Hi, we need a 400 W AC servo motor with a built-in encoder, for the axes of small CNC machines. The machine builders who buy our drives keep asking for a motor to match, about 20,000 a year. It runs off our 220 V drive, which feeds it three phases at 2.8 A continuous and 9 A peak. It has to give 1.27 N m at 3000 rpm and 3.81 N m in bursts. The drive reads 2500 lines, an index and three commutation tracks at 5 V. It also does the overload trip, and nobody needs a holding brake.

It bolts to the usual servo face: 60 mm square, pilot 50 h7 and 3 high, four 5.5 holes on a 70 circle. The shaft is 14 h6, 30 long from that face, with a 5 x 5 x 20 key and an M4 thread 15 deep in its end. Pulleys put 180 N across the middle of the shaft end, and couplings up to 90 N along it, either way. The main bearings should last 20,000 hours at that. There's 155 mm behind the mounting face, and nothing may come out of the back. Connections can stand proud on one side only, within 30 mm, leads included. Keep it under 2 kg without leads. Expect 40 °C air and coolant mist, so IP54. The machine frame cools at least as well as a black 250 x 250 x 6 aluminium plate.

Aim for a works cost of $55. We're small-motor people. Tooling pays at this volume, but our plastics moulds must open straight, with no side cores, and we have no skilled winders.

**Design reasoning**

**What the shaft asks of the motor**

1.27 N m at 3000 rpm is 1.27 × 314 = 399 W, so the rating is consistent. The harder demands are mechanical and thermal. The body has to fit in 155 mm. The belt pulls 180 N at 15 mm in front of the mounting face, and all heat must leave through a sealed, fanless body in 40 °C air.

**Short coils that a machine can wind**

A conventional four-pole stator has coils that span a quarter of the slot circle, about 31 mm. Their ends would stand out some 15 mm on each side. It also needs people who can lay coils into slots. I use twelve separate teeth with one coil each, and ten poles. The coil ends stay within 5.8 mm of the stack. With the same 55 mm stack, the conventional winding would make the body about 12 mm longer. That leaves hardly any of the 155 mm, and the extra copper only makes heat.

Each coil is 75 turns of 0.4 mm wire, wound on its own open tooth. A phase is two parallel branches of two coils, so 150 turns work in series. All coils are wound alike, and a four-layer ring board sets their polarity, so no one has to sort out wire ends.

I estimate 1.46 T in the 4 mm teeth, which is 1.46 × 4 × 55 = 0.32 mWb. Torque is then 1.5 × 5 pole pairs × 150 × 0.32 mWb × 0.966 × 3.96 A (the peak of 2.8 A) = 1.38 N m. The rotor's offset, iron, seal and bearings take roughly 0.1 of that. The margin over 1.27 is thin. At 9 A, proportion gives 4.4 N m before saturation, against 3.81. Back-EMF at 3000 rpm is √1.5 × 1571 × 150 × 0.32 mWb × 0.966 = 89 V between leads, within 220 V; the inductive drop at 9 A must still be worked out.

**Insulation and stator body**

A 0.2 mm creased film lines each side of a coil and stands 2.2 mm out of the stack. Moulded PBT insulators carry the tooth's shape on at both ends. The 0.5 mm sheets come off a progressive die as interlocked packs.

The closed ring, 54 mm across, is held by a housing shrunk on with 0.09 mm of interference. At 90 °C the aluminium outgrows the steel by 54 × 11.5e-6 × 70 = 0.043 mm, so about half the grip remains.

**A rotor that comes out whole**

Twenty NdFeB arcs stand in two rows on a laminated core. Twelve teeth and ten poles cog every 6 degrees, so the rows are offset by 3 to cancel each other. A 4.2 g magnet pulls outward with only 0.0042 × 0.0137 × 314² = 5.7 N. That is 0.03 MPa on the glue, which bears several, and a 0.25 mm glass wrap is the second guard. Over the wrap the rotor is 30.5 mm in a 31.5 bore, which leaves 0.5 mm of air.

The bearings' centres are 9 and 96 mm behind the mounting face. The belt therefore loads the front one with 180 × 111 / 87 = 230 N. It is also the fixed bearing, held by collar and circlip on the shaft and by shoulder and circlip in the flange, so it takes 90 N either way. A wave washer adds 50 N. The equivalent load is 0.56 × 230 + 1.9 × 140 = 395 N. A 6202 with 7.65 kN lasts about 40,000 h. A 6002 fits the same shaft, but with 5.6 kN it comes to about 16,000 h at that load, so it loses.

The rear 6001 floats, because the housing outgrows the shaft by about 0.07 mm. At 28 mm it passes the stator bore, so rotor, flange and both bearings go in and out as one unit.

The shaft is C45. Bending peaks under the front bearing, at 180 × 24 / 331 = 13 MPa. The 14.3 mm circlip groove in front of it sees 180 × 18.5 / 287 = 12 MPa, and its notch makes it the weakest place. Even fourfold for the notch, that is 48 MPa against some 250 for C45 in rotating bending.

**Housing, shields and the cost aim**

A die-cast housing 88 mm long with 1 degree of draft would taper 1.5 mm a side, half the 3 mm wall at the flats. I saw the housing from a 6063 extrusion and bore it instead.

Flange, rear shield and encoder cover are short, and are die cast in A380. The cost aim decides this. The flange cut from solid would start as a 200 g block, more than half of it chips. Only fits, faces, grooves and holes are machined. The relieved corners leave room for the mounting screws' heads.

**An encoder that needs no clean room**

A bare disc and reading head on the motor shaft would be shorter, but they must be aligned in clean air at our bench. I buy a closed 35 mm hollow-shaft unit with its own bearings. Two set screws lock it on an 8 mm stub, and a cross-leaf spring plate stops it turning while it gives way to run-out. The hub locks at any angle, and slots give 5 degrees of trim each way, so it is phased to the finished winding.

**Leads out of one side**

With the back closed, both leads leave forward from caps on top. The power cap's lead door is open downward, so its mould opens straight. Three phase cores run unbroken through a rubber-lined window to forked terminals on the ring board. The earth core ends on bare housing, and has more slack than the phases, so it goes taut last.

The encoder lead has to be plugged in after the cover is on. Its cap therefore splits along the lead: mate the plug through a 14 × 19 mm hatch, lay the lead in, close the lid. The split also makes both lead seats open half-rounds that need no side core. Crimped bands with wings take pull, push and twist on both leads. Brass sleeves under the cap screws set the gaskets' squeeze.

**Order of building and service**

1. Fit pack, liners, insulators and pins; wind; close the ring; solder the board; varnish.
2. Shrink the housing on, lay in the bore liner, solder the power cores through the open rear end, and fit the power cap.
3. Screw on the rear shield with its wave washer.
4. Guide the balanced rotor in from the front between centres, against the magnets' pull.
5. Fit and phase the encoder, then cover, cap and labels.

An encoder can be changed by opening the cap and cover, without disturbing the rotor.

**Check against the brief**

- Rated and peak torque: to be tested. Rated torque has almost nothing in hand. Unless a field calculation finds more, the stack must grow into the 15.5 mm left.
- Drive signals and mounting face: met: 2500 lines, index and UVW at 5 V; 60 mm face, pilot 50 h7 × 3, four 5.5 holes on 70. The shaft end has its 30 mm, key and thread, but is 14 h6 for 26 mm only; ask the buyer whether hubs need more.
- Shaft loads and 20,000 h: met by calculation for the main bearings, about 40,000 h at the front one. Grease and lip seal wear are to be tested.
- Length: met, 10 + 88 + 3.5 + 38 = 139.5 mm of 155, with nothing out of the back.
- Height on the connection side: met, of 30 mm allowed 13.1 mm for the caps and about 24 mm where the leads cross the body. Beyond the body they lie as the machine builder routes them.
- Mass: about 1.7 kg without leads, an estimate under the 2 kg limit, to be weighed.
- IP54: to be tested. O-rings and gaskets close the body; the lip seal is the weakest point.
- 40 °C air: to be tested. Copper loses 3 × 2.8² × 1.4 = 33 W cold and about 43 W hot. I expect the winding near 100 °C and the encoder near 97 °C of its permitted 100. That is the tightest spot, it is uncertain by about 10 K, and there is no heat sensor to warn of it. As it may pass 100, it needs a higher-rated encoder or a longer stack with less loss, proved on the brief's 250 × 250 × 6 mm plate.
- $55: not costed; it must be priced at 20,000 a year before release. The extruded housing, cast shields, identical machine-wound teeth and straight-opening moulds serve it.
- Tooling and labour: met. No plastic part needs a side core, and no coil is laid by hand. The two rubber lead seals do need side cores, which the limit on plastics moulds doesn't cover.

design.py (build123d, millimetres) builds the pieces and their assembly, and ends with product, the parts list, where each made piece names the folder of its shop programs. Part 1 of 2:

FILE: design.py
"""AC servo motor with optical encoder: 60 mm flange, 400 W, 220 V, 3000 rpm, 12 teeth, 10 poles.

The shaft lies along x with the mounting face at x = 0. Pieces round the shaft are built along their own Z, with Y up.
"""

from functools import cache
from math import cos, hypot, radians, sin, tan

from build123d import *


# Outline of the body
frame = 60
half = frame / 2
ledge = 19.5  # half the width of a flat side; the corners are relieved for the mounting bolts
outline_r = 2.5
cast_relief, drawn_relief = (22.2, 2), (21.8, 0.8)  # knee and radius of a corner's relief: the housing's is deeper and sharper than the castings'
screw_at = (27, 16.5)
clear_m3 = 3.4
notch_w, notch_depth = 7, 5
stock = 0.5  # on cast faces that are machined
lead_in = 0.4
blend_r, edge_r = 0.8, 0.5  # of castings, and of mouldings

# Front flange: IEC 60072 style 60 mm servo face, four 5.5 holes on a circle of 70, pilot 50 h7 x 3
flange_t, flange_r, neck_end = 7, 5, 10
flange_parting = flange_t - 1
bolt_circle, bolt_hole = 70, 5.5
pilot_d, pilot_h = 50, 3
recess_d, boss_d = 40, 30.5
seal_d, seal_w, seal_floor = 25, 5, 2.2
front_bearing = (15, 35, 11)  # 6202, the fixed bearing
front_seat_floor, front_hub_end, front_hub_d, flange_hole = 3.5, 17.3, 40.6, 23
bore_clip_groove, bore_clip_t = (37, 1.6), 1.5  # DIN 472 35 x 1.5
front_bearing_end = front_seat_floor + front_bearing[2]
front_register, rear_register, cover_register = 53, 55, 53
spigot_play, spigot_wall = 0.03, 2.4
cord, groove_w, groove_depth, groove_land = 1, 1.5, 0.78, 1.8  # O-ring grooves

# Housing
housing_len = 88
housing_end = neck_end + housing_len
stator_d, stator_x, shrink_fit = 54, 25, 0.09
rear_register_len = 5.5
tap_depth = 9
window_x, window_y, window_size, window_r = 89.6, 5, (4.2, 9), 2  # way for the phase cores
earth_at = (87.8, -8.3)  # masked from the paint

# Rear shield, from the housing's end
shield_t = 3.5
rear_bearing = (12, 28, 8)  # 6001: it passes the stator's bore, and slides in its seat as the housing warms
rear_spigot_len, rear_hub_h, rear_hub_d, rear_seat_floor = 5, 6, 33, 3.5
shield_web, shield_back, shield_rim, shield_hole, shield_room = 1.5, 5.5, 9, 16, 46.4
boss_circle, boss_h, boss_tap_depth = 20, 3, 5.5  # for the encoder's spring plate
washer_room = 1.5
rear_bearing_x = housing_end + rear_seat_floor - washer_room - rear_bearing[2]

# Encoder cover
cover_x, cover_len, cover_draft, cover_back = housing_end + shield_t, 38, 0.8, 2.5
cover_seat = 29.2  # height of the milled seat of the cap over the axis
cover_register_len = 6
hatch_x, hatch_size, hatch_r = 122.2, (14, 19), 4  # the encoder's plug is mated through it

# Stator: twelve wound teeth, closed into a ring and dipped in varnish
teeth, first_tooth = 12, 60
sheet, sheets = 0.5, 110
stack = sheet * sheets
bore_d, tooth_w, yoke_u, root_u = 31.5, 4, 23.4, 17.2
tip_u, tip_w, tongue_at, tongue_r = 16, 6.6, 25.6, 0.6
notch_r, notch_sink = 1, 0.4  # the winder grips a tooth by this groove in its back
peg_u, peg_hole = 24.8, 1.5
dimple_d, dimple_h = 1, 0.25  # half-sheared interlocks, by which the die joins the sheets into packs
tooth_dimples = [(18.5, 0), (22, 0)]
liner_t, liner_lip_len, liner_flap_u, liner_play = 0.2, 2.4, 16.2, 0.03
cuff = 2.2  # the liner stands so far out of the stack: creepage to earth
saddle_h, wall_h, post_h, cheek_u = 2.8, 5.8, 6.6, 15.9
pin_d, pin_len, pin_circle, pin_floor = 1, 6, 24.8, 2.6
coil_from, coil_to, coil_gap, coil_ends = 17.4, 23, 0.26, (2.6, 3)
board_t = 1.6
ring_board = (52.6, 32)
pad_circle, terminal_h = 20.3, 2.6
ring_board_x = stator_x + stack + post_h
bore_liner_t, bore_liner_len, bore_liner_notch = 0.25, 12, (6, 3)

# Rotor
poles, row_offset = 10, 3
core_d, core_bore, rib_w, rib_h = 24.6, 17, 0.7, 0.5
magnet_h, magnet_edge, magnet_angle = 2.7, 2.5, 32
magnet_d = core_d + 2 * magnet_h
wrap_t, wrap_lap, ring_t = 0.25, 2.5, 3
spline_w, spline_depth = 3, 1.4
dimple_circle = 10.4

# Shaft: end 14 h6, 30 from the mounting face, with DIN 6885 A key 5 x 5 x 20 and M4 x 15 thread
shaft_d, shaft_out, shaft_chamfer = 14, 30, 0.7
key_w, key_len, key_x, keyway_depth = 5, 20, -18, 3
keyway_w = key_w - 0.03  # P9
end_thread, end_thread_len = 4, 15
seal_track_d, collar_d, neck_d, stub_d = 14.96, 20, 16, 8
journal_grip, core_grip, ring_grip = 0.005, 0.02, 0.04
clip_groove = (14.3, 1.1)  # DIN 471 15 x 1
encoder_x = housing_end + shield_back
stub_len = 20

# Encoder: a 35 mm hollow-shaft unit on bearings of its own, from the shield's back
encoder_d, encoder_span = 35, (8.5, 26.5)
hub_d, hub_collar_d, hub_collar_span, set_screw_z, set_screw_angles = 12, 14, (2, 8), 5.8, (-45, 45)
plate_t, plate_w, plate_trim = 0.3, 12, 5  # its slots let it turn so many degrees each way
plate_ring, plate_ring_z, plate_tab = (32, 26), 3.8, 4
socket_z, socket_top, plug_size, plug_depth = 18.2, 22.5, (13.5, 5.2, 7.5), 4

# Power cap, from the middle between its screws
power_x, power_front, power_rear = 79.5, -9.5, 14
power_w, power_top_w, power_h, power_shoulder, power_top_rear = 28, 22.6, 12.5, 4.6, 6.8
power_screw_y, power_floor, pocket_w = 10.3, 5, 6.4
arch_w, power_lead_z = 8.6, 6.2
grommet_len, grommet_end = 2, power_front + 2.3
cap_wall, gasket_t, gasket_squeeze = 1.8, 1, 0.2
gasket_gap = gasket_t - gasket_squeeze
lining_t, lining_depth = 0.8, 2.9
power_sleeve_d, power_sleeve_bore, power_sleeve_head = 4.6, 3.2, (6.2, 0.5)
lead_d = 6
band_d, band_len, band_span, wing_t, wing_play = 7, 2.5, 12.4, 1, 0.05  # strain relief, pocketed behind each cap's front wall
rib_t = 1.4

# Encoder cap, from the middle of its foot
cap_x, cap_len, cap_w, cap_h, cap_lean = 119.2, 25.4, 34, 11.8, 20
cap_split, cap_knee = 5.3, 0.5  # the joint of base and lid rises along the lead from here forward
hump_w, hump_h = 14, 13.9
cap_screws = [(x, y) for x in (-4.4, 9.8) for y in (-12.5, 12.5)]
cap_floor, base_boss, lid_boss = 9.5, 2.9, 4
bush_d, bush_len, bush_out = 8, 2.4, 0.3
sleeve_d, sleeve_bore, sleeve_hole = 3.5, 2.7, 3.6
wing_front, wing_rib_y, tongue_depth, shelf_depth = 6.4, 4.1, 1.4, 3.2  # the wings' pockets, from the knee of the joint

# Labels: length, width, corner, middle along x
rating_label, code_label, label_t = (45, 26, 1, 33), (40.5, 12, 2, 49.5), 0.1
code_label_z = 28.4

UP = (Align.CENTER, Align.CENTER, Align.MIN)
DOWN = (Align.CENTER, Align.CENTER, Align.MAX)


def turned(point, angle):
    x, y = point
    return x * cos(radians(angle)) - y * sin(radians(angle)), x * sin(radians(angle)) + y * cos(radians(angle))


def slope(angle):
    return tan(radians(angle))


quarters = (0, 90, 180, 270)
shield_screws = [turned((screw_at[0], -screw_at[1]), a) for a in quarters]
cover_screws = [turned(screw_at, a) for a in quarters]
bolt_holes = [turned((bolt_circle / 2, 0), a + 45) for a in quarters]
encoder_bosses = [turned((boss_circle, 0), a) for a in quarters]  # four, so that the shield may go on in any of its four positions
tooth_angles = [first_tooth + k * 360 / teeth for k in range(teeth)]
pin_places = [turned((pin_circle, 0), side * 90 / teeth) for side in (-1, 1)]
phase_pads = {phase: turned((pad_circle, 0), first_tooth + (k - 0.5) * 360 / teeth) for k, phase in enumerate("WUV")}  # over the slots, clear of the coils' ends
rotor_dimples = [turned((dimple_circle, 0), a + 45) for a in quarters]


def body_outline(z=0, relief=cast_relief):
    """The square with relieved corners that housing, shields and cover share."""
    knee, relief_r = relief
    with BuildSketch(Plane.XY.offset(z)) as outline:
        Polygon(*[turned(p, a) for a in quarters for p in ((half, ledge), (knee, ledge), (ledge, knee), (ledge, half))], align=None)
        fillet([v for v in outline.vertices() if max(abs(v.X), abs(v.Y)) > knee + 1], outline_r)
        fillet([v for v in outline.vertices() if max(abs(v.X), abs(v.Y)) < knee + 0.1], relief_r)
    return outline.sketch


def section(points, plane=Plane.XZ):
    """A closed section to revolve or extrude; a third number rounds that corner."""
    with BuildSketch(plane) as face:
        Polygon(*[p[:2] for p in points], align=None)
        for x, y, r in (p for p in points if len(p) == 3):
            fillet(face.vertices().sort_by_distance((x, y, 0))[0], r)
    return face.sketch


def drafted(sketch, height, angle):
    """A flat sketch drawn up along Z, narrowing by the draft angle."""
    with BuildPart() as prism:
        extrude(sketch, amount=height)
        draft(prism.faces().filter_by(Plane.XY, reverse=True), Plane.XY.offset(sketch.center().Z), angle)
    return prism.part


def tube(outside, inside, length):
    with BuildPart() as ring:
        Cylinder(outside / 2, length, align=UP)
        Hole(inside / 2)
    return ring.part


def head_notches(z, hand, width=notch_w):
    """Room for four screw heads, open to the flat sides."""
    with BuildSketch(Plane.XY.offset(z)) as notches:
        with PolarLocations(0, 4), Locations((screw_at[0] + 4, hand * screw_at[1])):
            SlotCenterToCenter(8, width)
    return notches.sketch


def spigot(register, foot, tip):
    """Outline of a spigot with its O-ring groove and lead-in, from foot to tip."""
    r, way = (register - spigot_play) / 2, 1 if tip > foot else -1
    near, far = foot + way * groove_land, foot + way * (groove_land + groove_w)
    root = register / 2 - groove_depth
    return [(r, foot), (r, near), (root, near), (root, far), (r, far), (r, tip - way * 0.8), (r - lead_in, tip)]


# ---------------------------------------------------------------- body

flange_pockets = [turned((screw_at[0] - 0.6, screw_at[1] - 0.8), a) for a in quarters]  # core the thick lobes out


@cache
def flange_casting():
    front, back = -pilot_h, front_hub_end + stock
    seat, hub, rim = front_bearing[1] / 2 - stock, front_hub_d / 2, front_register / 2
    with BuildPart() as casting:
        with BuildSketch(Plane.XY.offset(flange_parting)) as plate:
            RectangleRounded(frame, frame, flange_r)
        extrude(amount=-flange_parting - stock, taper=1)
        add(drafted(plate.sketch, flange_t - flange_parting, 1.5))
        fillet(casting.edges().group_by(Axis.Z)[-1], blend_r)
        add(drafted(body_outline(flange_parting), neck_end + stock - flange_parting, 1.5))
        extrude(head_notches(notch_depth, -1), amount=-notch_depth - 1, taper=-2, mode=Mode.SUBTRACT)
        fillet([e for e in casting.edges() if notch_depth < e.bounding_box().size.Z < flange_parting], blend_r)
        with Locations(*[(x, y, flange_t) for x, y in bolt_holes]):
            Cone(bolt_hole / 2 - 0.25, bolt_hole / 2 - 0.65, flange_t + stock, align=DOWN, mode=Mode.SUBTRACT)
        with Locations(*[(x, y, neck_end + stock) for x, y in flange_pockets]):
            Cone(1.5, 1.95, 7.5, align=DOWN, mode=Mode.SUBTRACT)
        revolve(section([(0, front), (pilot_d / 2 + 0.4, front), (pilot_d / 2 + 0.6, 0), (rim + 0.6, neck_end), (rim + 0.4, back), (0, back)]))
        revolve(section([(boss_d / 2, front), (boss_d / 2 + 0.4, 0, 0.8), (recess_d / 2 - 0.4, 0, 0.8), (recess_d / 2, front)]), mode=Mode.SUBTRACT)
        fillet(casting.edges().group_by(Axis.Z)[0].sort_by(SortBy.RADIUS)[:2], blend_r)
        revolve(section([(hub, back), (hub + 0.55, 4, 1), (rim - spigot_wall - 0.55, 4, 1), (rim - spigot_wall, back)]), mode=Mode.SUBTRACT)
        revolve(section([(0, front), (seal_d / 2 - 0.35, front), (seal_d / 2 - 0.6, seal_floor - 0.4), (flange_hole / 2 - 0.3, seal_floor - 0.4), (flange_hole / 2 - 0.5, front_seat_floor + 0.4),
                         (seat - 0.25, front_seat_floor + 0.4), (seat + 0.2, back), (0, back)]), mode=Mode.SUBTRACT)
    return casting.part


flange_pilot = [(pilot_d / 2 - 0.3, -pilot_h), (pilot_d / 2 - 0.01, -pilot_h + 0.3), (pilot_d / 2 - 0.01, -1.2), (pilot_d / 2 - 0.2, -0.6), (pilot_d / 2 - 0.2, 0)]
flange_spigot = spigot(front_register, neck_end, front_hub_end)
flange_seal_bore = [(seal_d / 2 + 0.3, -pilot_h), (seal_d / 2, -pilot_h + 0.5), (seal_d / 2, seal_floor), (flange_hole / 2, seal_floor)]
front_seat = front_bearing[1] / 2 + 0.01
flange_seat = [(front_seat + 0.3, front_hub_end), (front_seat, front_hub_end - 0.3), (front_seat, front_seat_floor), (flange_hole / 2, front_seat_floor)]


def make_front_flange():
    with BuildPart() as flange:
        add(flange_casting())
        revolve(section([*flange_pilot, (frame, 0), (frame, -pilot_h)]), mode=Mode.SUBTRACT)
        revolve(section([*flange_spigot, *flange_seat, *flange_seal_bore[::-1], (0, -pilot_h), (0, 20), (frame, 20), (frame, neck_end)]), mode=Mode.SUBTRACT)
        with Locations((0, 0, front_bearing_end)):
            Cylinder(bore_clip_groove[0] / 2, bore_clip_groove[1], align=UP, mode=Mode.SUBTRACT)
        with Locations(*bolt_holes):
            Hole(bolt_hole / 2)
        with Locations(*shield_screws):
            Hole(clear_m3 / 2)
    return flange.part


stator_seat = stator_x - neck_end
housing_bore = [(rear_register / 2 + lead_in, housing_len), (rear_register / 2, housing_len - 1), (rear_register / 2, housing_len - rear_register_len),
                (stator_d / 2, housing_len - rear_register_len - 1), (stator_d / 2, stator_seat), (front_register / 2, stator_seat),
                (front_register / 2, 1), (front_register / 2 + lead_in, 0)]
housing_top_holes = [(side * power_screw_y, power_x - neck_end) for side in (-1, 1)] + [(earth_at[1], earth_at[0] - neck_end)]


def make_housing():
    with BuildPart() as housing:
        extrude(body_outline(relief=drawn_relief), amount=housing_len)
        revolve(section([*housing_bore, (0, 0), (0, housing_len)]), mode=Mode.SUBTRACT)
        with Locations(*shield_screws):
            Cylinder(1.5, tap_depth, align=UP, mode=Mode.SUBTRACT)
        with Locations(*[(x, y, housing_len) for x, y in shield_screws + cover_screws]):
            Cylinder(1.5, tap_depth, align=DOWN, mode=Mode.SUBTRACT)
        with BuildSketch(Plane.XZ.offset(-half)):
            with Locations((window_y, window_x - neck_end)):
                RectangleRounded(*window_size[::-1], window_r)
            with Locations(*housing_top_holes):
                Circle(1.5)
        extrude(amount=8, mode=Mode.SUBTRACT)
    return housing.part


@cache
def shield_casting():
    face, tip, top = -rear_hub_h - stock, -rear_spigot_len - stock, shield_rim + stock
    seat, rim, back_rim = rear_bearing[1] / 2 - stock, rear_register / 2, cover_register / 2
    with BuildPart() as casting:
        add(drafted(body_outline(-stock), shield_t + 2 * stock, 1))
        revolve(section([(0, tip), (rim + 0.4, tip), (rim + 0.6, -stock), (back_rim + 0.6, shield_t), (back_rim + 0.4, top), (shield_room / 2 - 0.4, top),
                         (shield_room / 2 - 0.6, shield_back + 0.4), (0, shield_back + 0.4)]))
        revolve(section([(0, tip), (rim - spigot_wall, tip), (rim - spigot_wall - 0.4, shield_web, 0.8), (0, shield_web)]), mode=Mode.SUBTRACT)
        revolve(section([(0, face), (rear_hub_d / 2, face), (rear_hub_d / 2 + 0.3, shield_web), (0, shield_web)]))
        fillet([e for e in casting.edges().filter_by(GeomType.CIRCLE) if abs(e.radius - rear_hub_d / 2 - 0.3) < 0.01], 0.8)
        with BuildSketch(Plane.XY.offset(-boss_h)), PolarLocations(boss_circle, 4):
            Rectangle(12, 5)
        extrude(amount=boss_h + shield_web, taper=-3)
        revolve(section([(0, face), (seat + 0.2, face), (seat - 0.2, rear_seat_floor - 0.4), (shield_hole / 2 - 0.35, rear_seat_floor - 0.4),
                         (shield_hole / 2 - 0.55, shield_back + 0.4), (0, shield_back + 0.4)]), mode=Mode.SUBTRACT)
    return casting.part


shield_front_spigot = spigot(rear_register, 0, -rear_spigot_len)
shield_rear_spigot = spigot(cover_register, shield_t, shield_rim)
shield_seat = [(rear_bearing[1] / 2 + lead_in, -rear_hub_h), (rear_bearing[1] / 2, lead_in - rear_hub_h), (rear_bearing[1] / 2, rear_seat_floor),
               (shield_hole / 2, rear_seat_floor), (shield_hole / 2, shield_back)]
encoder_seat = [(shield_room / 2 + lead_in, shield_rim), (shield_room / 2, shield_rim - lead_in), (shield_room / 2, shield_back)]


def make_rear_shield():
    hub_edge = rear_register / 2 - spigot_wall - 1
    with BuildPart() as shield:
        add(shield_casting())
        revolve(section([*shield_front_spigot, (hub_edge, -rear_spigot_len), (hub_edge, -rear_hub_h), *shield_seat, *encoder_seat[::-1], *shield_rear_spigot[::-1],
                         (frame, shield_t), (frame, 12), (0, 12), (0, -12), (frame, -12), (frame, 0)]), mode=Mode.SUBTRACT)
        with Locations(*shield_screws, *cover_screws):
            Hole(clear_m3 / 2)
        with Locations(*[(x, y, shield_back) for x, y in encoder_bosses]):
            Cylinder(1.25, boss_tap_depth, align=DOWN, mode=Mode.SUBTRACT)
    return shield.part


cover_room = [(0, -stock), (cover_register / 2 - 0.3, -stock), (cover_register / 2 - 1.15, cover_len - cover_back, 2), (0, cover_len - cover_back)]
cover_notch_w = 6.4


@cache
def cover_front_notches():
    """Room for the heads of the rear shield's screws."""
    with BuildPart() as notches:
        extrude(head_notches(notch_depth, -1, cover_notch_w), amount=-notch_depth - 1, taper=-3)
    return notches.part


@cache
def cover_casting():
    with BuildPart() as casting:
        add(drafted(body_outline(-stock), cover_len + stock, cover_draft))
        extrude(head_notches(cover_len - notch_depth, 1, cover_notch_w), amount=notch_depth + 1, taper=-2, mode=Mode.SUBTRACT)
        fillet([e for e in casting.edges() if abs(e.bounding_box().size.Z - notch_depth) < 0.01 and hypot(e.center().X, e.center().Y) > half + 1], 1)
        fillet(casting.edges().group_by(Axis.Z)[-1], 1.2)
        revolve(section(cover_room), mode=Mode.SUBTRACT)
        add(cover_front_notches(), mode=Mode.SUBTRACT)
    return casting.part


cover_bore = [(cover_register / 2 + 0.3, 0), (cover_register / 2, 0.8), (cover_register / 2, cover_register_len), (cover_register / 2 - 1, cover_register_len + 1)]
cover_top_holes = [(y, cap_x + x - cover_x) for x, y in cap_screws]
cover_seat_span = (cap_x - cover_x - cap_len / 2 - 0.3, cap_x - cover_x + cap_len / 2 + 0.3)


def make_encoder_cover():
    with BuildPart() as cover:
        add(cover_casting())
        revolve(section([*cover_bore, (0, cover_register_len + 1), (0, -1), (frame, -1), (frame, 0)]), mode=Mode.SUBTRACT)
        with Locations(*cover_screws):
            Hole(clear_m3 / 2)
        with Locations((0, cover_seat, cover_seat_span[0])):
            Box(frame, 2, cover_seat_span[1] - cover_seat_span[0], align=(Align.CENTER, Align.MIN, Align.MIN), mode=Mode.SUBTRACT)
        with BuildSketch(Plane.XZ.offset(-half)):
            with Locations((0, hatch_x - cover_x)):
                RectangleRounded(*hatch_size[::-1], hatch_r)
            with Locations(*cover_top_holes):
                Circle(1.25)
        extrude(amount=10, mode=Mode.SUBTRACT)
        seat = cover.faces().filter_by(Plane.XZ).filter_by(lambda f: abs(f.center().Y - cover_seat) < 0.01)[0]
        chamfer(seat.inner_wires().sort_by(SortBy.LENGTH)[-1].edges(), lead_in)
    return cover.part


# ---------------------------------------------------------------- stator

def tooth_outline():
    """One tooth with its piece of yoke, pointing along -X at the axis; tongue and groove join it to its neighbours."""
    edge, out = 180 / teeth, stator_d / 2 + 1
    side = [(bore_d / 2 - 1, tip_w / 2), (tip_u, tip_w / 2), (root_u, tooth_w / 2), (yoke_u, tooth_w / 2), (yoke_u, yoke_u * slope(edge)), (out, out * slope(edge))]
    with BuildSketch() as tooth:
        Polygon(*[(u, -v) for u, v in side], *side[::-1], align=None)
        fillet([v for v in tooth.vertices() if abs(abs(v.Y) - tooth_w / 2) < 0.01], 2 * liner_t)
        Circle((stator_d + shrink_fit) / 2, mode=Mode.INTERSECT)
        Circle(bore_d / 2, mode=Mode.SUBTRACT)
        with Locations(turned((tongue_at, 0), edge)):
            Circle(tongue_r)
        with Locations(turned((tongue_at, 0), -edge)):
            Circle(tongue_r, mode=Mode.SUBTRACT)
        with Locations((stator_d / 2 - notch_sink + notch_r, 0)):
            Circle(notch_r, mode=Mode.SUBTRACT)
    return tooth.sketch


def lamination(face, dimples, end):
    """A sheet whose dimples are pressed into the next one's; a pack's end sheet is pierced there."""
    with BuildPart() as lam:
        extrude(face, amount=sheet)
        with Locations(*dimples):
            Cylinder(dimple_d / 2, sheet if end else dimple_h, align=UP, mode=Mode.SUBTRACT)
        if not end:
            with Locations(*[(x, y, sheet) for x, y in dimples]):
                Cylinder(dimple_d / 2, dimple_h, align=UP)
    return lam.part


def make_stator_lamination(end=False):
    with BuildSketch() as face:
        add(tooth_outline())
        with Locations((peg_u, 0)):
            Circle(peg_hole / 2, mode=Mode.SUBTRACT)
    return lamination(face.sketch, tooth_dimples, end)


def make_stator_end_lamination():
    return make_stator_lamination(end=True)


def slot_middle(u, gap):
    """Beside the middle of the slot, at u along the tooth."""
    return u * slope(180 / teeth) - gap


liner_lip = Vector(tip_u - root_u, (tip_w - tooth_w) / 2).normalized()
liner_corners = [Vector(root_u, tooth_w / 2) + liner_lip * liner_lip_len, Vector(root_u, tooth_w / 2), Vector(yoke_u, tooth_w / 2),
                 *[Vector(u, slot_middle(u, liner_play)) for u in (yoke_u, liner_flap_u)]]


def make_slot_liner():
    """Wraps one side of a coil: under the tooth's tip, along flank and yoke, and back between the phases. That last flap is held open for winding."""
    with BuildPart() as liner:
        with BuildSketch():
            with BuildLine():
                FilletPolyline(*liner_corners, radius=2 * liner_t)
                offset(amount=liner_t, side=Side.LEFT)
            make_face()
        extrude(amount=stack / 2 + cuff, both=True)
    return liner.part


saddle_r = saddle_h - cuff


def make_tooth_insulator():
    """Carries the tooth's outline on between the liners' cuffs: a saddle for the coil between two cheeks, a peg in the stack, seats for two pins."""
    wide, tip = tooth_w / 2, Vector(root_u, tooth_w / 2) + liner_lip * 1.2
    with BuildPart() as insulator:
        extrude(section([(-wide, 0), (wide, 0), (wide - 0.02, saddle_h, saddle_r), (0.02 - wide, saddle_h, saddle_r)], Plane.YZ.offset(root_u - 0.5)), amount=yoke_u - root_u + 1, dir=(1, 0, 0))
        with BuildSketch():
            Polygon((cheek_u, -tip.Y), (tip.X, -tip.Y), (root_u, -wide), (root_u, wide), (tip.X, tip.Y), (cheek_u, tip.Y), align=None)
            with Locations((yoke_u, 0)):
                Rectangle(5, 11.6, align=(Align.MIN, Align.CENTER))
            Circle(ring_board[0] / 2, mode=Mode.INTERSECT)
        extrude(amount=wall_h, taper=0.5)
        with BuildSketch(Plane.XY.offset(wall_h)), Locations((pin_circle, 0)):
            Rectangle(1.8, 3.2)
        extrude(amount=post_h - wall_h, taper=1)
        with Locations((peg_u, 0)):
            Cone(peg_hole / 2 - 0.1, peg_hole / 2 - 0.05, 2, align=DOWN)
        with Locations(*[(u, v, pin_floor) for u, v in pin_places]):
            Cylinder(pin_d / 2 - 0.005, wall_h, align=UP, mode=Mode.SUBTRACT)
    return insulator.part


def make_coil():
    """75 turns of 0.4 mm wire (0.459 over its grade 2 enamel), 1.4 ohm, 57% copper, with both ends wrapped round their pins; one solid"""
    wide, long = tooth_w + 2 * liner_t, stack + 2 * saddle_h
    with BuildPart() as coil:
        for u, end in zip((coil_from, coil_to), coil_ends):
            side = slot_middle(u, coil_gap) - wide / 2
            with BuildSketch(Plane.YZ.offset(u)):
                RectangleRounded(wide + 2 * side, long + 2 * end, min(side, end) + saddle_r)
        loft(ruled=True)
        with BuildSketch(Plane.YZ.offset(coil_from)):
            RectangleRounded(wide, long, saddle_r)
        extrude(amount=coil_to - coil_from, mode=Mode.SUBTRACT)
        with BuildSketch(Plane.XY.offset(stack / 2 + wall_h)):
            with Locations(*[(coil_to - 0.5, v) for _, v in pin_places]):
                Rectangle(2, 0.4, align=(Align.MIN, Align.CENTER))
            with Locations(*pin_places):
                Circle(pin_d / 2 + 0.42)
                Circle(pin_d / 2 + 0.02, mode=Mode.SUBTRACT)
        extrude(amount=0.4)
        with Locations(*[(coil_to - 0.3, v, stack / 2 + wall_h) for _, v in pin_places]):
            Box(0.4, 0.4, 1.2, align=DOWN)
    return coil.part


def make_terminal_pin():
    """The straight knurl on its foot cuts into the insulator."""
    with BuildPart() as pin:
        Cylinder(pin_d / 2, pin_len, align=UP)
        chamfer(pin.edges().filter_by(GeomType.CIRCLE), 0.2)
        with BuildSketch(Plane.XY.offset(0.5)), PolarLocations(pin_d / 2 - 0.06, 6):
            RegularPolygon(0.1, 3)
        extrude(amount=2)
    return pin.part


coil_pads = [[turned(place, angle) for place in pin_places] for angle in tooth_angles]
pad_hole, wire_hole = 1.2, 1.4


def make_connection_board():
    with BuildPart() as board:
        with BuildSketch():
            Circle(ring_board[0] / 2)
            Circle(ring_board[1] / 2, mode=Mode.SUBTRACT)
            with Locations(*[pad for pair in coil_pads for pad in pair]):
                Circle(pad_hole / 2, mode=Mode.SUBTRACT)
            with Locations(*phase_pads.values()):
                Circle(wire_hole / 2, mode=Mode.SUBTRACT)
        extrude(amount=board_t)
    return board.part


def make_phase_terminal():
    """A forked solder terminal: its shank ends flush under the board, and a core is laid in its fork from behind."""
    with BuildPart() as terminal:
        revolve(section([(0, -board_t), (wire_hole / 2 - 0.2, -board_t), (wire_hole / 2 - 0.03, 0.2 - board_t), (wire_hole / 2 - 0.03, 0), (1, 0), (1, terminal_h), (0, terminal_h)]))
        with Locations((0, 0, terminal_h)):
            Box(3, 1.1, 1.4, align=DOWN, mode=Mode.SUBTRACT)
    return terminal.part


def make_bore_liner():
    """Lies between the live pins and the housing, under its screw holes too; the phase cores pass its notch."""
    with BuildPart() as liner:
        add(tube(stator_d, stator_d - 2 * bore_liner_t, bore_liner_len))
        with Locations((window_y, stator_d / 2, bore_liner_len)):
            Box(bore_liner_notch[0], 6, bore_liner_notch[1], align=DOWN, mode=Mode.SUBTRACT)
    return liner.part


# ---------------------------------------------------------------- rotor

core_from, core_to = stator_x - ring_t, stator_x + stack + ring_t
clip_x = front_seat_floor - clip_groove[1]
shaft_end = encoder_x + stub_len
shaft_steps = [  # diameter, where it ends
    (shaft_d - 0.005, -pilot_h - 1), (seal_track_d, clip_x), (front_bearing[0] + journal_grip, front_bearing_end), (collar_d, core_from),
    (core_bore + core_grip, core_to + 1.5), (neck_d, rear_bearing_x), (rear_bearing[0] + journal_grip, rear_bearing_x + rear_bearing[2] + 1), (stub_d - 0.01, shaft_end)]
spline_span = (core_from + 1.5, rear_bearing_x + 2)


def shaft_outline(steps):
    """Radius and place along the shaft, from its tip; small steps are ramps, and shoulders have a lead-in."""
    points = [(steps[0][0] / 2 - shaft_chamfer, -shaft_out), (steps[0][0] / 2, shaft_chamfer - shaft_out)]
    for (d, z), (after, _) in zip(steps, steps[1:]):
        way = 1 if after > d else -1
        low, high = sorted((d / 2, after / 2))
        step = [(low, z), (high, z + way)] if high - low < 1 else [(low, z), (high - lead_in, z), (high, z + way * lead_in)]
        points += step[::way]
    return points + [(steps[-1][0] / 2, shaft_end - lead_in), (steps[-1][0] / 2 - lead_in, shaft_end)]


def make_shaft():
    with BuildPart() as shaft:
        revolve(section([(0, -shaft_out), *shaft_outline(shaft_steps), (0, shaft_end)]))
        revolve(section([(clip_groove[0] / 2, clip_x), (stub_d, clip_x), (stub_d, clip_x + clip_groove[1]), (clip_groove[0] / 2, clip_x + clip_groove[1])]), mode=Mode.SUBTRACT)
        with Locations(Plane.XY.offset(-shaft_out).reverse()):
            CounterSinkHole(end_thread / 2, 2.6, end_thread_len, 90)
        with BuildSketch(Plane.XZ.offset(keyway_depth - shaft_d / 2)), Locations((0, key_x)):
            SlotOverall(key_len, keyway_w, rotation=90)
        extrude(amount=-key_w, mode=Mode.SUBTRACT)
        with BuildSketch(Plane.XZ.offset(spline_depth - core_bore / 2)), Locations((0, sum(spline_span) / 2)):
            SlotOverall(spline_span[1] - spline_span[0], spline_w, rotation=90)
        extrude(amount=-spline_w, mode=Mode.SUBTRACT)
    return shaft.part


rib_angles = [90 + row_offset / 2 + k * 360 / poles for k in range(poles)]


def rotor_bore():
    """The bore with the tab that keys it to the shaft."""
    with BuildSketch() as bore:
        Circle(core_bore / 2)
        with Locations((0, core_bore / 2)):
            RectangleRounded(spline_w - 0.06, 2 * (spline_depth - 0.2), 0.3, mode=Mode.SUBTRACT)
    return bore.sketch


def rotor_outline():
    """Ribs space the magnets. They stand half the offset off the tab, so the second row is the first turned over."""
    with BuildSketch() as rim:
        Circle(core_d / 2)
        with PolarLocations(core_d / 2, poles, rib_angles[0]):
            RectangleRounded(2 * rib_h, rib_w, 0.25)
    return rim.sketch


def make_rotor_lamination(end=False):
    return lamination(rotor_outline() - rotor_bore(), rotor_dimples, end)


def make_rotor_end_lamination():
    return make_rotor_lamination(end=True)


def make_magnet():
    """An arc on a hollow foot, a little thinner at its edges than in its middle."""
    foot, edge = core_d / 2, magnet_angle / 2
    with BuildPart() as magnet:
        with BuildSketch():
            with BuildLine():
                inner = ThreePointArc(turned((foot, 0), -edge), (foot, 0), turned((foot, 0), edge))
                outer = ThreePointArc(turned((foot + magnet_edge, 0), -edge), (foot + magnet_h, 0), turned((foot + magnet_edge, 0), edge))
                Line(inner @ 0, outer @ 0)
                Line(inner @ 1, outer @ 1)
            make_face()
        extrude(amount=stack / 2)
    return magnet.part


def make_magnet_wrap():
    return tube(magnet_d + 2 * wrap_t, magnet_d + 0.04, stack + 2 * wrap_lap)


ring_bore = core_bore + core_grip - ring_grip
ring_section = [(ring_bore / 2 + 0.3, 0), (magnet_d / 2 - 0.3, 0), (magnet_d / 2, 0.3), (magnet_d / 2, ring_t - 0.3), (magnet_d / 2 - 0.3, ring_t),
                (ring_bore / 2 + 0.3, ring_t), (ring_bore / 2, ring_t - 0.3), (ring_bore / 2, 0.3)]


def make_balance_ring():
    """Closes the row of magnets; it is spot-drilled when the rotor is balanced."""
    with BuildPart() as ring:
        revolve(section(ring_section))
    return ring.part


def make_key():
    with BuildPart() as key:
        with BuildSketch():
            SlotOverall(key_len, key_w)
        extrude(amount=key_w)
        chamfer(key.edges().group_by(Axis.Z)[-1], 0.2)
    return key.part


def race_d(bearing):
    return bearing[0] + 0.32 * (bearing[1] - bearing[0])


def ball_track(bearing):
    bore, outside, width = bearing
    with BuildPart() as track, Locations((0, 0, width / 2)):
        Torus((bore + outside) / 4, 0.15 * (outside - bore))
    return track.part


def make_inner_ring(bearing):
    with BuildPart() as ring:
        add(tube(race_d(bearing), bearing[0], bearing[2]))
        add(ball_track(bearing), mode=Mode.SUBTRACT)
    return ring.part


def make_outer_ring(bearing):
    """The outer ring with its balls and both seals."""
    race, rim, width = race_d(bearing) / 2, bearing[1] / 2, bearing[2]
    seal = rim - 0.13 * (bearing[1] - bearing[0])
    with BuildPart() as ring:
        revolve(section([(race, 0.3), (seal, 0.3), (seal, 0), (rim, 0), (rim, width), (seal, width), (seal, width - 0.3), (race, width - 0.3)]))
        add(ball_track(bearing))
    return ring.part


def make_wave_washer():
    """Three waves, 2.5 high when free and 1.5 as fitted; drawn a tenth into the seat and into the bearing."""
    strip, rise = 0.3, washer_room + 0.2
    waves = [[(*turned((r, 0), a), (rise - strip) * (1 + cos(radians(3 * a))) / 2 - 0.1) for a in range(0, 360, 15)] for r in (10.5, 13.5)]
    with BuildPart() as washer:
        add(Solid.extrude(Face.make_surface_from_curves(*[Edge.make_spline(wave, periodic=True) for wave in waves]), (0, 0, strip)))
    return washer.part


def make_shaft_circlip():
    with BuildPart() as clip:
        with BuildSketch():
            with Locations((0, -0.5)):
                Circle(clip_groove[0] / 2 + 1.7)
            with Locations((-2.1, 8.6), (2.1, 8.6)):
                Circle(1.7)
                Circle(0.85, mode=Mode.SUBTRACT)
            Circle(clip_groove[0] / 2, mode=Mode.SUBTRACT)
            Rectangle(1, 12, align=(Align.CENTER, Align.MIN), mode=Mode.SUBTRACT)
        extrude(amount=1)
    return clip.part


def make_bore_circlip():
    rim = bore_clip_groove[0] / 2
    with BuildPart() as clip:
        with BuildSketch():
            Circle(rim)
            with Locations((0, 0.8)):
                Circle(rim - 2.6, mode=Mode.SUBTRACT)
            with PolarLocations(rim - 2.8, 2, 65, 50, endpoint=True):
                Circle(2.5)
                Circle(1.25, mode=Mode.SUBTRACT)
            Polygon((0, 0), turned((2 * rim, 0), 74), turned((2 * rim, 0), 106), align=None, mode=Mode.SUBTRACT)
        extrude(amount=bore_clip_t)
    return clip.part


def make_shaft_seal():
    """Rubber-cased, with a dust lip and a sprung sealing lip."""
    rim, lip = seal_d / 2 + 0.05, seal_track_d / 2
    with BuildPart() as seal:
        revolve(section([(rim - 0.4, 0), (rim, 0.4), (rim, seal_w), (rim - 1.2, seal_w), (rim - 1.4, 1.6), (9, 1.8), (9.4, 4.4), (8.2, 4.6), (lip, 3.7), (8.2, 2), (lip, 0.3),
                         (8, 0.1), (8.9, 0.8), (9.7, 0.8), (10.2, 0)]))
    return seal.part


def make_o_ring(register):
    with BuildPart() as ring:
        Torus((register - groove_depth) / 2, cord / 2)
    return ring.part


# ---------------------------------------------------------------- encoder

def make_encoder_body():
    """Holds bearings, code disc, optics and line drivers; its socket looks up, and a rib in it keys the plug."""
    wide, thick, _ = plug_size
    with BuildPart() as body:
        with Locations((0, 0, encoder_span[0])):
            Cylinder(encoder_d / 2, encoder_span[1] - encoder_span[0], align=UP)
        chamfer(body.edges().group_by(Axis.Z)[-1], 0.8)
        with BuildSketch(Plane.XZ.offset(-socket_top)), Locations((0, socket_z)):
            Rectangle(wide + 1.6, thick + 1.6)
        extrude(amount=socket_top - hub_d)
        with BuildSketch(Plane.XZ.offset(-socket_top)), Locations((0, socket_z)):
            Rectangle(wide, thick)
            with Locations((wide / 2 - 2, thick / 2)):
                Rectangle(0.8, 1.2, mode=Mode.SUBTRACT)
        extrude(amount=plug_depth, mode=Mode.SUBTRACT)
        Hole(hub_d / 2)
    return body.part


def make_encoder_hub():
    """The encoder's hollow shaft, with a collar for two set screws."""
    (front, back), bore = hub_collar_span, stub_d / 2
    with BuildPart() as hub:
        revolve(section([(bore + 0.3, front), (hub_collar_d / 2, front), (hub_collar_d / 2, back), (hub_d / 2, back), (hub_d / 2, encoder_span[1]), (bore, encoder_span[1]), (bore, front + 0.3)]))
        for angle in set_screw_angles:
            with Locations(Rot(Z=angle) * Pos(Z=set_screw_z) * Rot(X=-90)):
                Cylinder(1.5, hub_collar_d, align=UP, mode=Mode.SUBTRACT)
    return hub.part


def make_encoder_spring_plate():
    """Stops the encoder from turning, and yields to the shaft's run-out and growth: a free ring, with two legs on the shield and, across them, two riveted to the body."""
    leg, top, toe = encoder_d / 2 - 1, encoder_span[0], boss_circle + 2.8
    inner, tab, low, high = leg - plate_t, leg - plate_tab, plate_ring_z, plate_ring_z + plate_t
    shield_leg = [(leg, high), (leg, plate_t), (toe, plate_t), (toe, 0), (inner, 0), (inner, low)]
    body_leg = [(leg, low), (leg, top), (tab, top), (tab, top - plate_t), (inner, top - plate_t), (inner, high)]
    with BuildPart() as plate:
        for side, plane in ((shield_leg, Plane.XZ), (body_leg, Plane.YZ)):
            extrude(section([*side, *[(-x, z) for x, z in side[::-1]]], plane), amount=plate_w / 2, both=True)
        with BuildSketch(Plane.XY.offset(low)):
            Circle(plate_ring[0] / 2)
        extrude(amount=plate_t)
        Cylinder(toe, top, align=UP, mode=Mode.INTERSECT)
        Hole(plate_ring[1] / 2)
        with BuildSketch():
            for angle in (0, 180):
                SlotArc(Edge.make_circle(boss_circle, start_angle=angle - plate_trim, end_angle=angle + plate_trim), 2.7)
        extrude(amount=plate_t, mode=Mode.SUBTRACT)
    return plate.part


def make_encoder_plug():
    wide, thick, high = plug_size
    with BuildPart() as plug:
        with BuildSketch():
            Rectangle(wide, thick)
            with Locations((wide / 2 - 2, -thick / 2)):
                Rectangle(1, 1.4, mode=Mode.SUBTRACT)
        extrude(amount=high)
    return plug.part


# ---------------------------------------------------------------- caps

power_screws = [(0, side * power_screw_y) for side in (-1, 1)]


def power_hull(wall=0):
    """The power cap's outside, or with a wall its inside."""
    levels = [(gasket_gap, power_rear, power_w), (power_shoulder - wall * 0.3, power_rear - 0.1, power_w - 0.2), (power_h - wall, power_top_rear + wall * 0.6, power_top_w + wall * 0.6)]
    with BuildPart() as hull:
        for z, rear, width in levels:
            front = power_front + (z - gasket_gap) * slope(3)
            with BuildSketch(Plane.XY.offset(z)), Locations(((front + rear) / 2, 0)):
                RectangleRounded(rear - front - 2 * wall, width - 2 * wall, 0.8)
        loft(ruled=True)
    return hull.part


def head_pockets(z, width):
    with BuildSketch(Plane.XY.offset(z)) as pockets:
        with PolarLocations(power_screw_y + 4, 2, 90):
            SlotCenterToCenter(8, width)
    return pockets.sketch


def arch(x, grow=0):
    """The lead's door in the front wall, open downward."""
    r = arch_w / 2 + grow
    with BuildSketch(Plane.YZ.offset(x)) as door:
        with BuildLine():
            crown = ThreePointArc((r, power_lead_z + 0.2), (0, power_lead_z + r), (-r, power_lead_z + 0.2))
            Polyline(crown @ 1, (-r - 0.3, 0), (r + 0.3, 0), crown @ 0)
        make_face()
    return door.sketch


wing_back = grommet_end + band_len + 2 * wing_play
wing_tip = band_span / 2 + 0.3


@cache
def wing_pockets():
    """Two walls that hang from the roof: each bears on a wing from above, and turns in behind it"""
    foot, door = gasket_t + 0.3, band_d / 2
    with BuildPart() as walls:
        with BuildSketch(Plane.XY.offset(foot)):
            Polygon((power_front, wing_tip), (wing_back, wing_tip), (wing_back, door), (wing_back + rib_t, door), (wing_back + rib_t, wing_tip + rib_t), (power_front, wing_tip + rib_t), align=None)
        extrude(amount=power_h, taper=-0.5)
        with BuildSketch(Plane.XY.offset(power_lead_z + wing_t / 2 + wing_play)):
            Polygon((power_front, arch_w / 2 + 0.4), (wing_back + 0.5, arch_w / 2 + 0.4), (wing_back + 0.5, wing_tip + 0.5), (power_front, wing_tip + 0.5), align=None)
        extrude(amount=power_h, taper=-0.5)
        mirror(about=Plane.XZ)
    return walls.part


@cache
def power_room():
    with BuildPart() as room:
        add(power_hull(cap_wall))
        fillet(room.edges().group_by(Axis.Z)[-1], 0.6)
        extrude(head_pockets(gasket_gap, pocket_w + 2.4), amount=power_h, taper=-1, mode=Mode.SUBTRACT)
        add(wing_pockets(), mode=Mode.SUBTRACT)
        extrude(arch(power_front - 1), amount=cap_wall + 2.5, dir=(1, 0, 0))
    return room.part


power_sleeve_hole, pocket_floor = power_sleeve_d + 0.1, power_floor - power_sleeve_head[1]


def make_power_cap():
    with BuildPart() as cap:
        add(power_hull())
        fillet(cap.edges().group_by(Axis.Z)[-1], edge_r)
        add(power_room(), mode=Mode.SUBTRACT)
        extrude(head_pockets(pocket_floor, pocket_w), amount=power_h, taper=-1, mode=Mode.SUBTRACT)
        with Locations(*power_screws):
            Cone(power_sleeve_hole / 2, power_sleeve_hole / 2 + 0.05, power_floor, align=UP, mode=Mode.SUBTRACT)
    return cap.part


power_sleeve_outline = [(power_sleeve_d / 2 - 0.2, 0), (power_sleeve_d / 2, 0.2), (power_sleeve_d / 2, pocket_floor), (power_sleeve_head[0] / 2, pocket_floor), (power_sleeve_head[0] / 2, power_floor)]


def make_power_cap_sleeve():
    """Takes a screw's force to the housing; its head holds the cap on its gasket."""
    with BuildPart() as sleeve:
        revolve(section([(power_sleeve_bore / 2, 0), *power_sleeve_outline, (power_sleeve_bore / 2, power_floor)]))
    return sleeve.part


def make_lead_saddle():
    """Stands on the housing in the cap's pocket, and carries both wings from below."""
    with BuildPart() as saddle:
        with BuildSketch():
            RectangleRounded(band_len - 0.1, band_span + 0.2, 0.4)
        extrude(amount=power_lead_z - wing_t / 2, taper=0.5)
        with Locations((0, 0, power_lead_z)):
            Cylinder(band_d / 2 + wing_play, 2 * band_len, rotation=(0, 90, 0), mode=Mode.SUBTRACT)
    return saddle.part


def make_power_seal():
    """Gasket, lead grommet and the lining of the phase cores' window in one."""
    middle, length, window = (power_front + power_rear) / 2, power_rear - power_front, (window_x - power_x, window_y)
    with BuildPart() as seal:
        with BuildSketch():
            with Locations((middle, 0)):
                RectangleRounded(length, power_w, 0.6)
                RectangleRounded(length - 2 * cap_wall, power_w - 2 * cap_wall, 0.6, mode=Mode.SUBTRACT)
            with Locations(*power_screws):
                RectangleRounded(pocket_w + 2, power_w - 2 * power_screw_y, 1)
                Circle(power_sleeve_hole / 2, mode=Mode.SUBTRACT)
            with Locations(window):
                RectangleRounded(window_size[0] + 2, window_size[1] + 2, 1.5)
        extrude(amount=gasket_t)
        with BuildSketch(), Locations(window):
            RectangleRounded(*window_size, window_r)
        extrude(amount=-lining_depth, taper=1)
        with BuildSketch(Plane.XY.offset(gasket_t)), Locations(window):
            RectangleRounded(window_size[0] - 2 * lining_t, window_size[1] - 2 * lining_t, window_r - lining_t)
        extrude(amount=-gasket_t - lining_depth, taper=1, mode=Mode.SUBTRACT)
        extrude(arch(grommet_end, 0.25), amount=grommet_len, dir=(-1, 0, 0))
        with Locations((power_front, 0, power_lead_z)):
            Cylinder(lead_d / 2, 10, rotation=(0, 90, 0), mode=Mode.SUBTRACT)
    return seal.part


lead_plane = Plane((cap_knee, 0, cap_split), x_dir=(0, 1, 0), z_dir=(-cos(radians(cap_lean)), 0, sin(radians(cap_lean))))
lead_mouth = (cap_knee + cap_len / 2) * cos(radians(cap_lean)) - cap_split * sin(radians(cap_lean))  # from the knee to the front face


def cap_hull(wall=0):
    """Base and lid as one body; the front leans back, square to the lead."""
    with BuildPart() as hull:
        for z in (0, hump_h):
            front, rear = -cap_len / 2 + wall * 1.1 + z * slope(cap_lean), cap_len / 2 - wall - z * slope(1.5)
            with BuildSketch(Plane.XY.offset(z)), Locations(((front + rear) / 2, 0)):
                RectangleRounded(rear - front, cap_w - 2 * (wall + z * slope(1.5)), 1.5 - wall / 3)
        loft(ruled=True)
    return hull.part


def below_split(lift):
    """All that lies under the joint of base and lid, lifted by so much."""
    z = cap_split + lift
    with BuildPart() as under:
        extrude(section([(-40, -30), (40, -30), (40, z), (cap_knee, z), (-40, z + (40 + cap_knee) * slope(cap_lean))]), amount=50, both=True)
    return under.part


@cache
def cap_room(boss=base_boss):
    """The room in base and lid, between corner bosses of that radius."""
    with BuildPart() as room:
        add(cap_hull(cap_wall))
        with BuildSketch():
            with Locations(*[(x + (3 if x > 0 else -3), y + (2 if y > 0 else -2)) for x, y in cap_screws]):
                RectangleRounded(6 + 2 * boss, 4 + 2 * boss, boss)
        extrude(amount=hump_h, taper=-1, mode=Mode.SUBTRACT)
        split(bisect_by=Plane.XY.offset(cap_h - cap_wall), keep=Keep.BOTTOM)
        fillet(room.edges().group_by(Axis.Z)[-1], 0.6)
    return room.part


def lead_seat(d):
    with BuildPart(lead_plane) as seat:
        Cylinder(d / 2, lead_mouth + 2, align=UP)
    return seat.part


@cache
def base_pockets():
    """Core out the base's thick front corners from below"""
    with BuildPart() as pockets:
        with BuildSketch(Plane.XY.offset(gasket_gap)), Locations(*[(x - 4.3, y * 1.05) for x, y in cap_screws if x < 0]):
            SlotOverall(4.4, 2.4, rotation=90)
        extrude(amount=4, taper=3)
    return pockets.part


def along_lead(s, n):
    """A point of the cap's side view: s forward along the lead from the knee, n above the lead's middle."""
    x, z = turned((-s, n), -cap_lean)
    return cap_knee + x, cap_split + z


def both_sides(points, outer):
    """A side view, drawn out from beside the lead to outer, left and right."""
    with BuildPart() as pair:
        extrude(section(points, Plane.XZ.offset(wing_rib_y)), amount=outer - wing_rib_y, dir=(0, -1, 0))
        mirror(about=Plane.XZ)
    return pair.part


def plumb(point, drop):
    """So far under a point, leaning back by the draft."""
    return point[0] + abs(drop) * slope(2), point[1] - drop


joint_n, wing_n = gasket_gap / 2 * cos(radians(cap_lean)), wing_t / 2 + wing_play
wing_rear, wall_s = wing_front - band_len - wing_play, lead_mouth - cap_wall * 1.1 * cos(radians(cap_lean))
shelf_y, rib_top = cap_screws[1][1] - 2, along_lead(wing_rear - rib_t / 2, tongue_depth)
shelf_front, shelf_rear = along_lead(wall_s + 0.5, -shelf_depth), plumb(rib_top, shelf_depth + tongue_depth + 0.3)


def make_encoder_cap_base():
    """A shelf on each side of the lead carries a wing, and a rib behind it takes a push."""
    notch = -tongue_depth - 0.2
    shelf = [shelf_front, along_lead(wall_s + 0.5, -joint_n), along_lead(wall_s, -joint_n), plumb(along_lead(wall_s, -joint_n), 1.3), along_lead(wing_front - 0.15, notch),
             along_lead(wing_front - 0.15, -wing_n), along_lead(wing_rear, -wing_n), along_lead(wing_rear, tongue_depth), rib_top, shelf_rear]
    lid_walls = below_split(5) - below_split(-gasket_gap / 2) - cap_room(lid_boss + 0.5)
    with BuildPart() as base:
        add(cap_hull())
        add(below_split(-gasket_gap / 2), mode=Mode.INTERSECT)
        split(bisect_by=Plane.XY.offset(gasket_gap))
        add(cap_room(), mode=Mode.SUBTRACT)
        add(both_sides(shelf, shelf_y) - lid_walls)
        add(base_pockets(), mode=Mode.SUBTRACT)
        add(lead_seat(bush_d), mode=Mode.SUBTRACT)
        with Locations(*cap_screws):
            Cone(sleeve_hole / 2 + 0.1, sleeve_hole / 2, cap_h, align=UP, mode=Mode.SUBTRACT)
    return base.part


def make_encoder_cap_lid():
    """A tongue on each side of the lead reaches through the joint and takes the wing's pull; a pad behind it holds the wing down."""
    hump_front, roof = -cap_len / 2 + hump_h * slope(cap_lean), cap_h - cap_wall + 0.5
    root, pad = along_lead(wall_s - 0.5, joint_n), along_lead(wing_rear + 0.3, wing_n)
    tongue = [along_lead(wall_s + 0.5, joint_n), root, plumb(root, 1.8), along_lead(wing_front, -tongue_depth), along_lead(wing_front, wing_n), pad, plumb(pad, pad[1] - roof), (root[0], roof)]
    with BuildPart() as lid:
        extrude(section([(-cap_len, 0), (cap_len, 0), (cap_len, cap_h), (-cap_len, cap_h)]), amount=cap_w, both=True)
        extrude(section([(-cap_len, cap_h), (hump_front + (hump_h - cap_h) / slope(cap_lean), cap_h), (hump_front, hump_h - 0.01), (-cap_len, hump_h - 0.01)]), amount=hump_w / 2, both=True)
        add(cap_hull(), mode=Mode.INTERSECT)
        deck = lid.faces().filter_by(Plane.XY).sort_by(SortBy.AREA)[-2]
        fillet([e for e in deck.edges() if abs(e.center().Y) > hump_w / 2 + 1 or e.center().X > 0], edge_r)
        add(below_split(gasket_gap / 2), mode=Mode.SUBTRACT)
        add(cap_room(lid_boss), mode=Mode.SUBTRACT)
        add(both_sides(tongue, wing_tip))
        add(lead_seat(bush_d), mode=Mode.SUBTRACT)
        with BuildSketch(Plane.XY.offset(cap_floor)):
            with Locations(*[(x, y) for x, y in cap_screws if x < 0]):
                Circle(2.7)
            with Locations(*[(x + 3, y + (3 if y > 0 else -3)) for x, y in cap_screws if x > 0]):
                RectangleRounded(11.6, 11.6, 2.8)
        extrude(amount=4, taper=-2, mode=Mode.SUBTRACT)
        with Locations(*cap_screws):
            Cone(sleeve_hole / 2 + 0.1, sleeve_hole / 2, cap_h, align=UP, mode=Mode.SUBTRACT)
    return lid.part


def make_encoder_lead_seal():
    """The gasket between base and lid, with the lead's bush."""
    with BuildPart() as seal:
        add(cap_hull(-0.15))
        add(below_split(gasket_t / 2), mode=Mode.INTERSECT)
        add(below_split(-gasket_t / 2), mode=Mode.SUBTRACT)
        add(cap_room(), mode=Mode.SUBTRACT)
        with BuildSketch(lead_plane.offset(lead_mouth + bush_out)):
            Circle(bush_d / 2 + 0.2)
        extrude(amount=-bush_len)
        add(lead_seat(lead_d), mode=Mode.SUBTRACT)
        with Locations(*cap_screws):
            Hole(sleeve_hole / 2)
    return seal.part


def make_encoder_cap_gasket():
    with BuildPart() as gasket:
        with BuildSketch():
            RectangleRounded(cap_len, cap_w, 1.5)
            with Locations((hatch_x - cap_x, 0)):
                RectangleRounded(hatch_size[0] - 1, hatch_size[1] - 1, hatch_r, mode=Mode.SUBTRACT)  # its lip keeps the wires off the hatch's edge
            with Locations(*cap_screws):
                Circle(sleeve_hole / 2, mode=Mode.SUBTRACT)
        extrude(amount=gasket_t)
    return gasket.part


def make_lid_sleeve():
    """Takes a lid screw's force, and stops the squeeze of both gaskets."""
    return tube(sleeve_d, sleeve_bore, cap_floor)

def make_wing_band():
    """Crimped on a lead's jacket; its wings take pull, push and twist."""
    with BuildPart() as band:
        with BuildSketch():
            Circle(band_d / 2)
            Rectangle(band_span, wing_t)
            Circle(lead_d / 2, mode=Mode.SUBTRACT)
        extrude(amount=band_len)
    return band.part


# ---------------------------------------------------------------- small parts

def make_label(size):
    with BuildPart() as label:
        with BuildSketch():
            RectangleRounded(*size[:3])
        extrude(amount=label_t)
    return label.part


lug_t, lug_reach, lug_rise = 0.8, 7, 2.4


def make_earth_lug():
    with BuildPart() as lug:
        with BuildSketch():
            Circle(2.8)
            Rectangle(4.5, 2.4, align=(Align.MAX, Align.CENTER))
            Circle(1.6, mode=Mode.SUBTRACT)
        extrude(amount=lug_t)
        with BuildSketch(Plane((-lug_reach, 0, lug_rise), z_dir=(cos(radians(15)), 0, -sin(radians(15))))):
            Circle(1.5)
            Circle(0.9, mode=Mode.SUBTRACT)
        extrude(amount=3.5)
    return lug.part


def make_sems_screw(length):
    """ISO 4762 M3 with a captive DIN 7980 spring washer; the washer bears at z = 0."""
    with BuildPart() as screw:
        revolve(section([(0, 1 - length), (1.15, 1 - length), (1.5, 1.35 - length), (1.5, 0), (2.8, 0), (2.8, 0.85), (2.6, 1), (2.75, 1.15), (2.75, 3.7), (2.5, 4), (0, 4)]))
        with BuildSketch(Plane.XY.offset(4)):
            RegularPolygon(1.25, 6, major_radius=False)
        extrude(amount=-1.6, mode=Mode.SUBTRACT)
    return screw.part


def make_lid_screw(d=2.5, length=16, head=5, high=2.1):
    """ISO 7045."""
    with BuildPart() as screw:
        revolve(section([(0, -length), (d * 0.38, -length), (d / 2, d * 0.12 - length), (d / 2, 0), (head / 2, 0), (head / 2, high, high * 0.55), (0, high)]))
        with BuildSketch(Plane.XY.offset(high)):
            Rectangle(d, d / 4)
            Rectangle(d / 4, d)
        extrude(amount=-high * 0.6, mode=Mode.SUBTRACT)
    return screw.part


def make_encoder_screw(d=2.5, length=5, head=4.5):
    """ISO 4762."""
    with BuildPart() as screw:
        revolve(section([(0, -length), (d * 0.38, -length), (d / 2, d * 0.12 - length), (d / 2, 0), (head / 2, 0), (head / 2, d * 0.9), (head / 2 - 0.2, d), (0, d)]))
        with BuildSketch(Plane.XY.offset(d)):
            RegularPolygon(1, 6, major_radius=False)
        extrude(amount=-d * 0.55, mode=Mode.SUBTRACT)
    return screw.part


set_screw_len = 3


def make_set_screw():
    """ISO 4026 M3."""
    with BuildPart() as screw:
        Cylinder(1.5, set_screw_len, align=DOWN)
        chamfer(screw.edges().group_by(Axis.Z)[0], 0.35)
        with BuildSketch():
            RegularPolygon(0.75, 6, major_radius=False)
        extrude(amount=-1.2, mode=Mode.SUBTRACT)
    return screw.part


way_pitch, lead_plug_len = 4.2, 24


def make_lead_plug(columns, rows):
    """Mini-Universal MATE-N-LOK plug with its latch; the lead comes in at x = 0."""
    w, h = columns * way_pitch + 1.4, rows * way_pitch + 1.4
    with BuildPart() as plug:
        Box(lead_plug_len / 2, w, h, align=(Align.MIN, Align.CENTER, Align.MIN))
        with BuildSketch(Plane.YZ.offset(lead_plug_len / 2)), Locations((0, h / 2)), GridLocations(way_pitch, way_pitch, columns, rows):
            RectangleRounded(3.5, 3.5, 0.8)
            Circle(1, mode=Mode.SUBTRACT)
        extrude(amount=lead_plug_len / 2)
        extrude(section([(6, h), (9, h), (9, h + 1.4), (19, h + 1.4), (19, h + 0.6), (21, h + 2.4), (2, h + 2.4), (2, h + 1.4), (6, h + 1.4)]), amount=2, both=True)
    return plug.part


# ---------------------------------------------------------------- places

def axial(x, turn=0, at=(0, 0), back=False):
    """Place for a piece built along Z: at x on the shaft's axis, or beside it; back turns it to face the front."""
    return Pos(x, 0, half) * Plane.YZ.location * Rot(Z=turn) * Pos(*at) * Rot(X=180 if back else 0)


def route(points, start=None, end=None):
    """A cable's way through points, each with its direction."""
    ways = [Vector(b) - Vector(a) for a, b in zip([points[0], *points], [*points[1:], points[-1]])]
    if start:
        ways[0], ways[1], ways[-1] = Vector(start), Vector(start), Vector(end)
    return [["frame", list(p), list(way.normalized())] for p, way in zip(points, ways)]


def bent(radius, *corners):
    """A wire's way round corners."""
    line = Wire(FilletPolyline(*corners, radius=radius).edges())
    return [["frame", list(line @ (k / 20)), list(line % (k / 20))] for k in range(21)]


power_place = Pos(power_x, 0, frame)
cap_place = Pos(cap_x, 0, half + cover_seat)
band_planes = [Plane((power_x + grommet_end, 0, frame + power_lead_z), x_dir=(0, 1, 0), z_dir=(1, 0, 0)),
               Plane(cap_place.position + lead_plane.offset(wing_front).origin, x_dir=(0, 1, 0), z_dir=-lead_plane.z_dir)]
lug_place = Pos(*earth_at, frame) * Rot(Z=-90)
plug_place = Pos(encoder_x + socket_z, 0, half + socket_top - plug_depth) * Rot(Z=90)
power_plug_at, signal_plug_at = (200, 122, 0), (204, 146, 0)
stator_end = stator_x + stack
terminal_turns = (-55, 90, 30)  # each fork lies along its core
tie_plane, tie_r = Plane((121, 113, 55), x_dir=(0, 1, 0), z_dir=(0.87, 0, -0.5)), 8

if __name__ == "__main__":
    stator_sheet, stator_end_sheet, rotor_sheet, rotor_end_sheet = make_stator_lamination(), make_stator_end_lamination(), make_rotor_lamination(), make_rotor_end_lamination()
    liner, insulator, coil, pin = make_slot_liner(), make_tooth_insulator(), make_coil(), make_terminal_pin()
    magnet, balance_ring, terminal = make_magnet(), make_balance_ring(), make_phase_terminal()
    body_screw, cover_screw, power_screw = make_sems_screw(12), make_sems_screw(45), make_sems_screw(10)
    lid_screw, encoder_screw, set_screw, power_sleeve = make_lid_screw(), make_encoder_screw(), make_set_screw(), make_power_cap_sleeve()
    small_o_ring, sleeve, band = make_o_ring(front_register), make_lid_sleeve(), make_wing_band()
    groove = groove_land + groove_w / 2
    middle, pack = stator_x + stack / 2, sheets // 2
    rotor_packs = [axial(stator_x), axial(stator_end, 180, back=True)]
    magnet_places = [(x, a + 180 / poles - skew) for x, skew in ((stator_x, 0), (middle, row_offset)) for a in rib_angles]  # north and south in turn

    assembly = Compound(children=[
        axial(neck_end) * make_housing(),  # Housing-1
        axial(0) * make_front_flange(),  # Front flange-1
        axial(housing_end) * make_rear_shield(),  # Rear shield-1
        axial(cover_x) * make_encoder_cover(),  # Encoder cover-1
        *[axial(middle, a, back=back) * liner for a in tooth_angles for back in (False, True)],  # Slot liner
        *[axial(x, a, back=x == stator_x) * insulator for a in tooth_angles for x in (stator_x, stator_end)],  # Tooth insulator
        *[axial(stator_end + pin_floor, a, place) * pin for a in tooth_angles for place in pin_places],  # Terminal pin
        *[axial(middle, a) * coil for a in tooth_angles],  # Stator coil
        axial(ring_board_x) * make_connection_board(),  # Connection board-1
        *[axial(ring_board_x + board_t, at=at) * Rot(Z=turn) * terminal for at, turn in zip(phase_pads.values(), terminal_turns)],  # Phase terminal
        axial(stator_end) * make_bore_liner(),  # Bore liner-1
        axial(0) * make_shaft(),  # Shaft-1
        Pos(key_x, 0, half + shaft_d / 2 - keyway_depth) * make_key(),  # Key-1
        *[axial(x, a) * magnet for x, a in magnet_places],  # Rotor magnet
        axial(stator_x - wrap_lap) * make_magnet_wrap(),  # Magnet wrap-1
        *[axial(x) * balance_ring for x in (core_from, stator_end)],  # Balance ring
        axial(front_seat_floor) * make_inner_ring(front_bearing),  # Front bearing inner ring-1
        axial(front_seat_floor) * make_outer_ring(front_bearing),  # Front bearing outer ring-1
        axial(rear_bearing_x) * make_inner_ring(rear_bearing),  # Rear bearing inner ring-1
        axial(rear_bearing_x) * make_outer_ring(rear_bearing),  # Rear bearing outer ring-1
        axial(rear_bearing_x + rear_bearing[2]) * make_wave_washer(),  # Wave washer-1
        axial(front_seat_floor - 1) * make_shaft_circlip(),  # Shaft circlip-1
        axial(front_bearing_end) * make_bore_circlip(),  # Bore circlip-1
        axial(seal_floor - seal_w) * make_shaft_seal(),  # Shaft seal-1
        *[axial(x + groove) * small_o_ring for x in (neck_end, cover_x)],  # O-ring 51
        axial(housing_end - groove) * make_o_ring(rear_register),  # O-ring 53-1
        *[axial(notch_depth, at=at, back=True) * body_screw for at in shield_screws],  # Body screw
        *[axial(cover_x, at=at) * body_screw for at in shield_screws],  # Body screw
        *[axial(cover_x + cover_len - notch_depth, at=at) * cover_screw for at in cover_screws],  # Cover screw
        axial(encoder_x) * make_encoder_body(),  # Encoder body-1
        axial(encoder_x) * make_encoder_hub(),  # Encoder hub-1
        axial(encoder_x) * make_encoder_spring_plate(),  # Encoder spring plate-1
        *[axial(encoder_x + set_screw_z, a, (0, stub_d / 2 + set_screw_len)) * Rot(X=-90) * set_screw for a in set_screw_angles],  # Hub set screw
        *[axial(encoder_x + plate_t, at=at) * encoder_screw for at in encoder_bosses[::2]],  # Encoder screw
        plug_place * make_encoder_plug(),  # Encoder plug-1
        lug_place * make_earth_lug(),  # Earth lug-1
        lug_place * Pos(Z=lug_t) * make_sems_screw(5),  # Earth screw-1
        power_place * make_power_seal(),  # Power cap seal-1
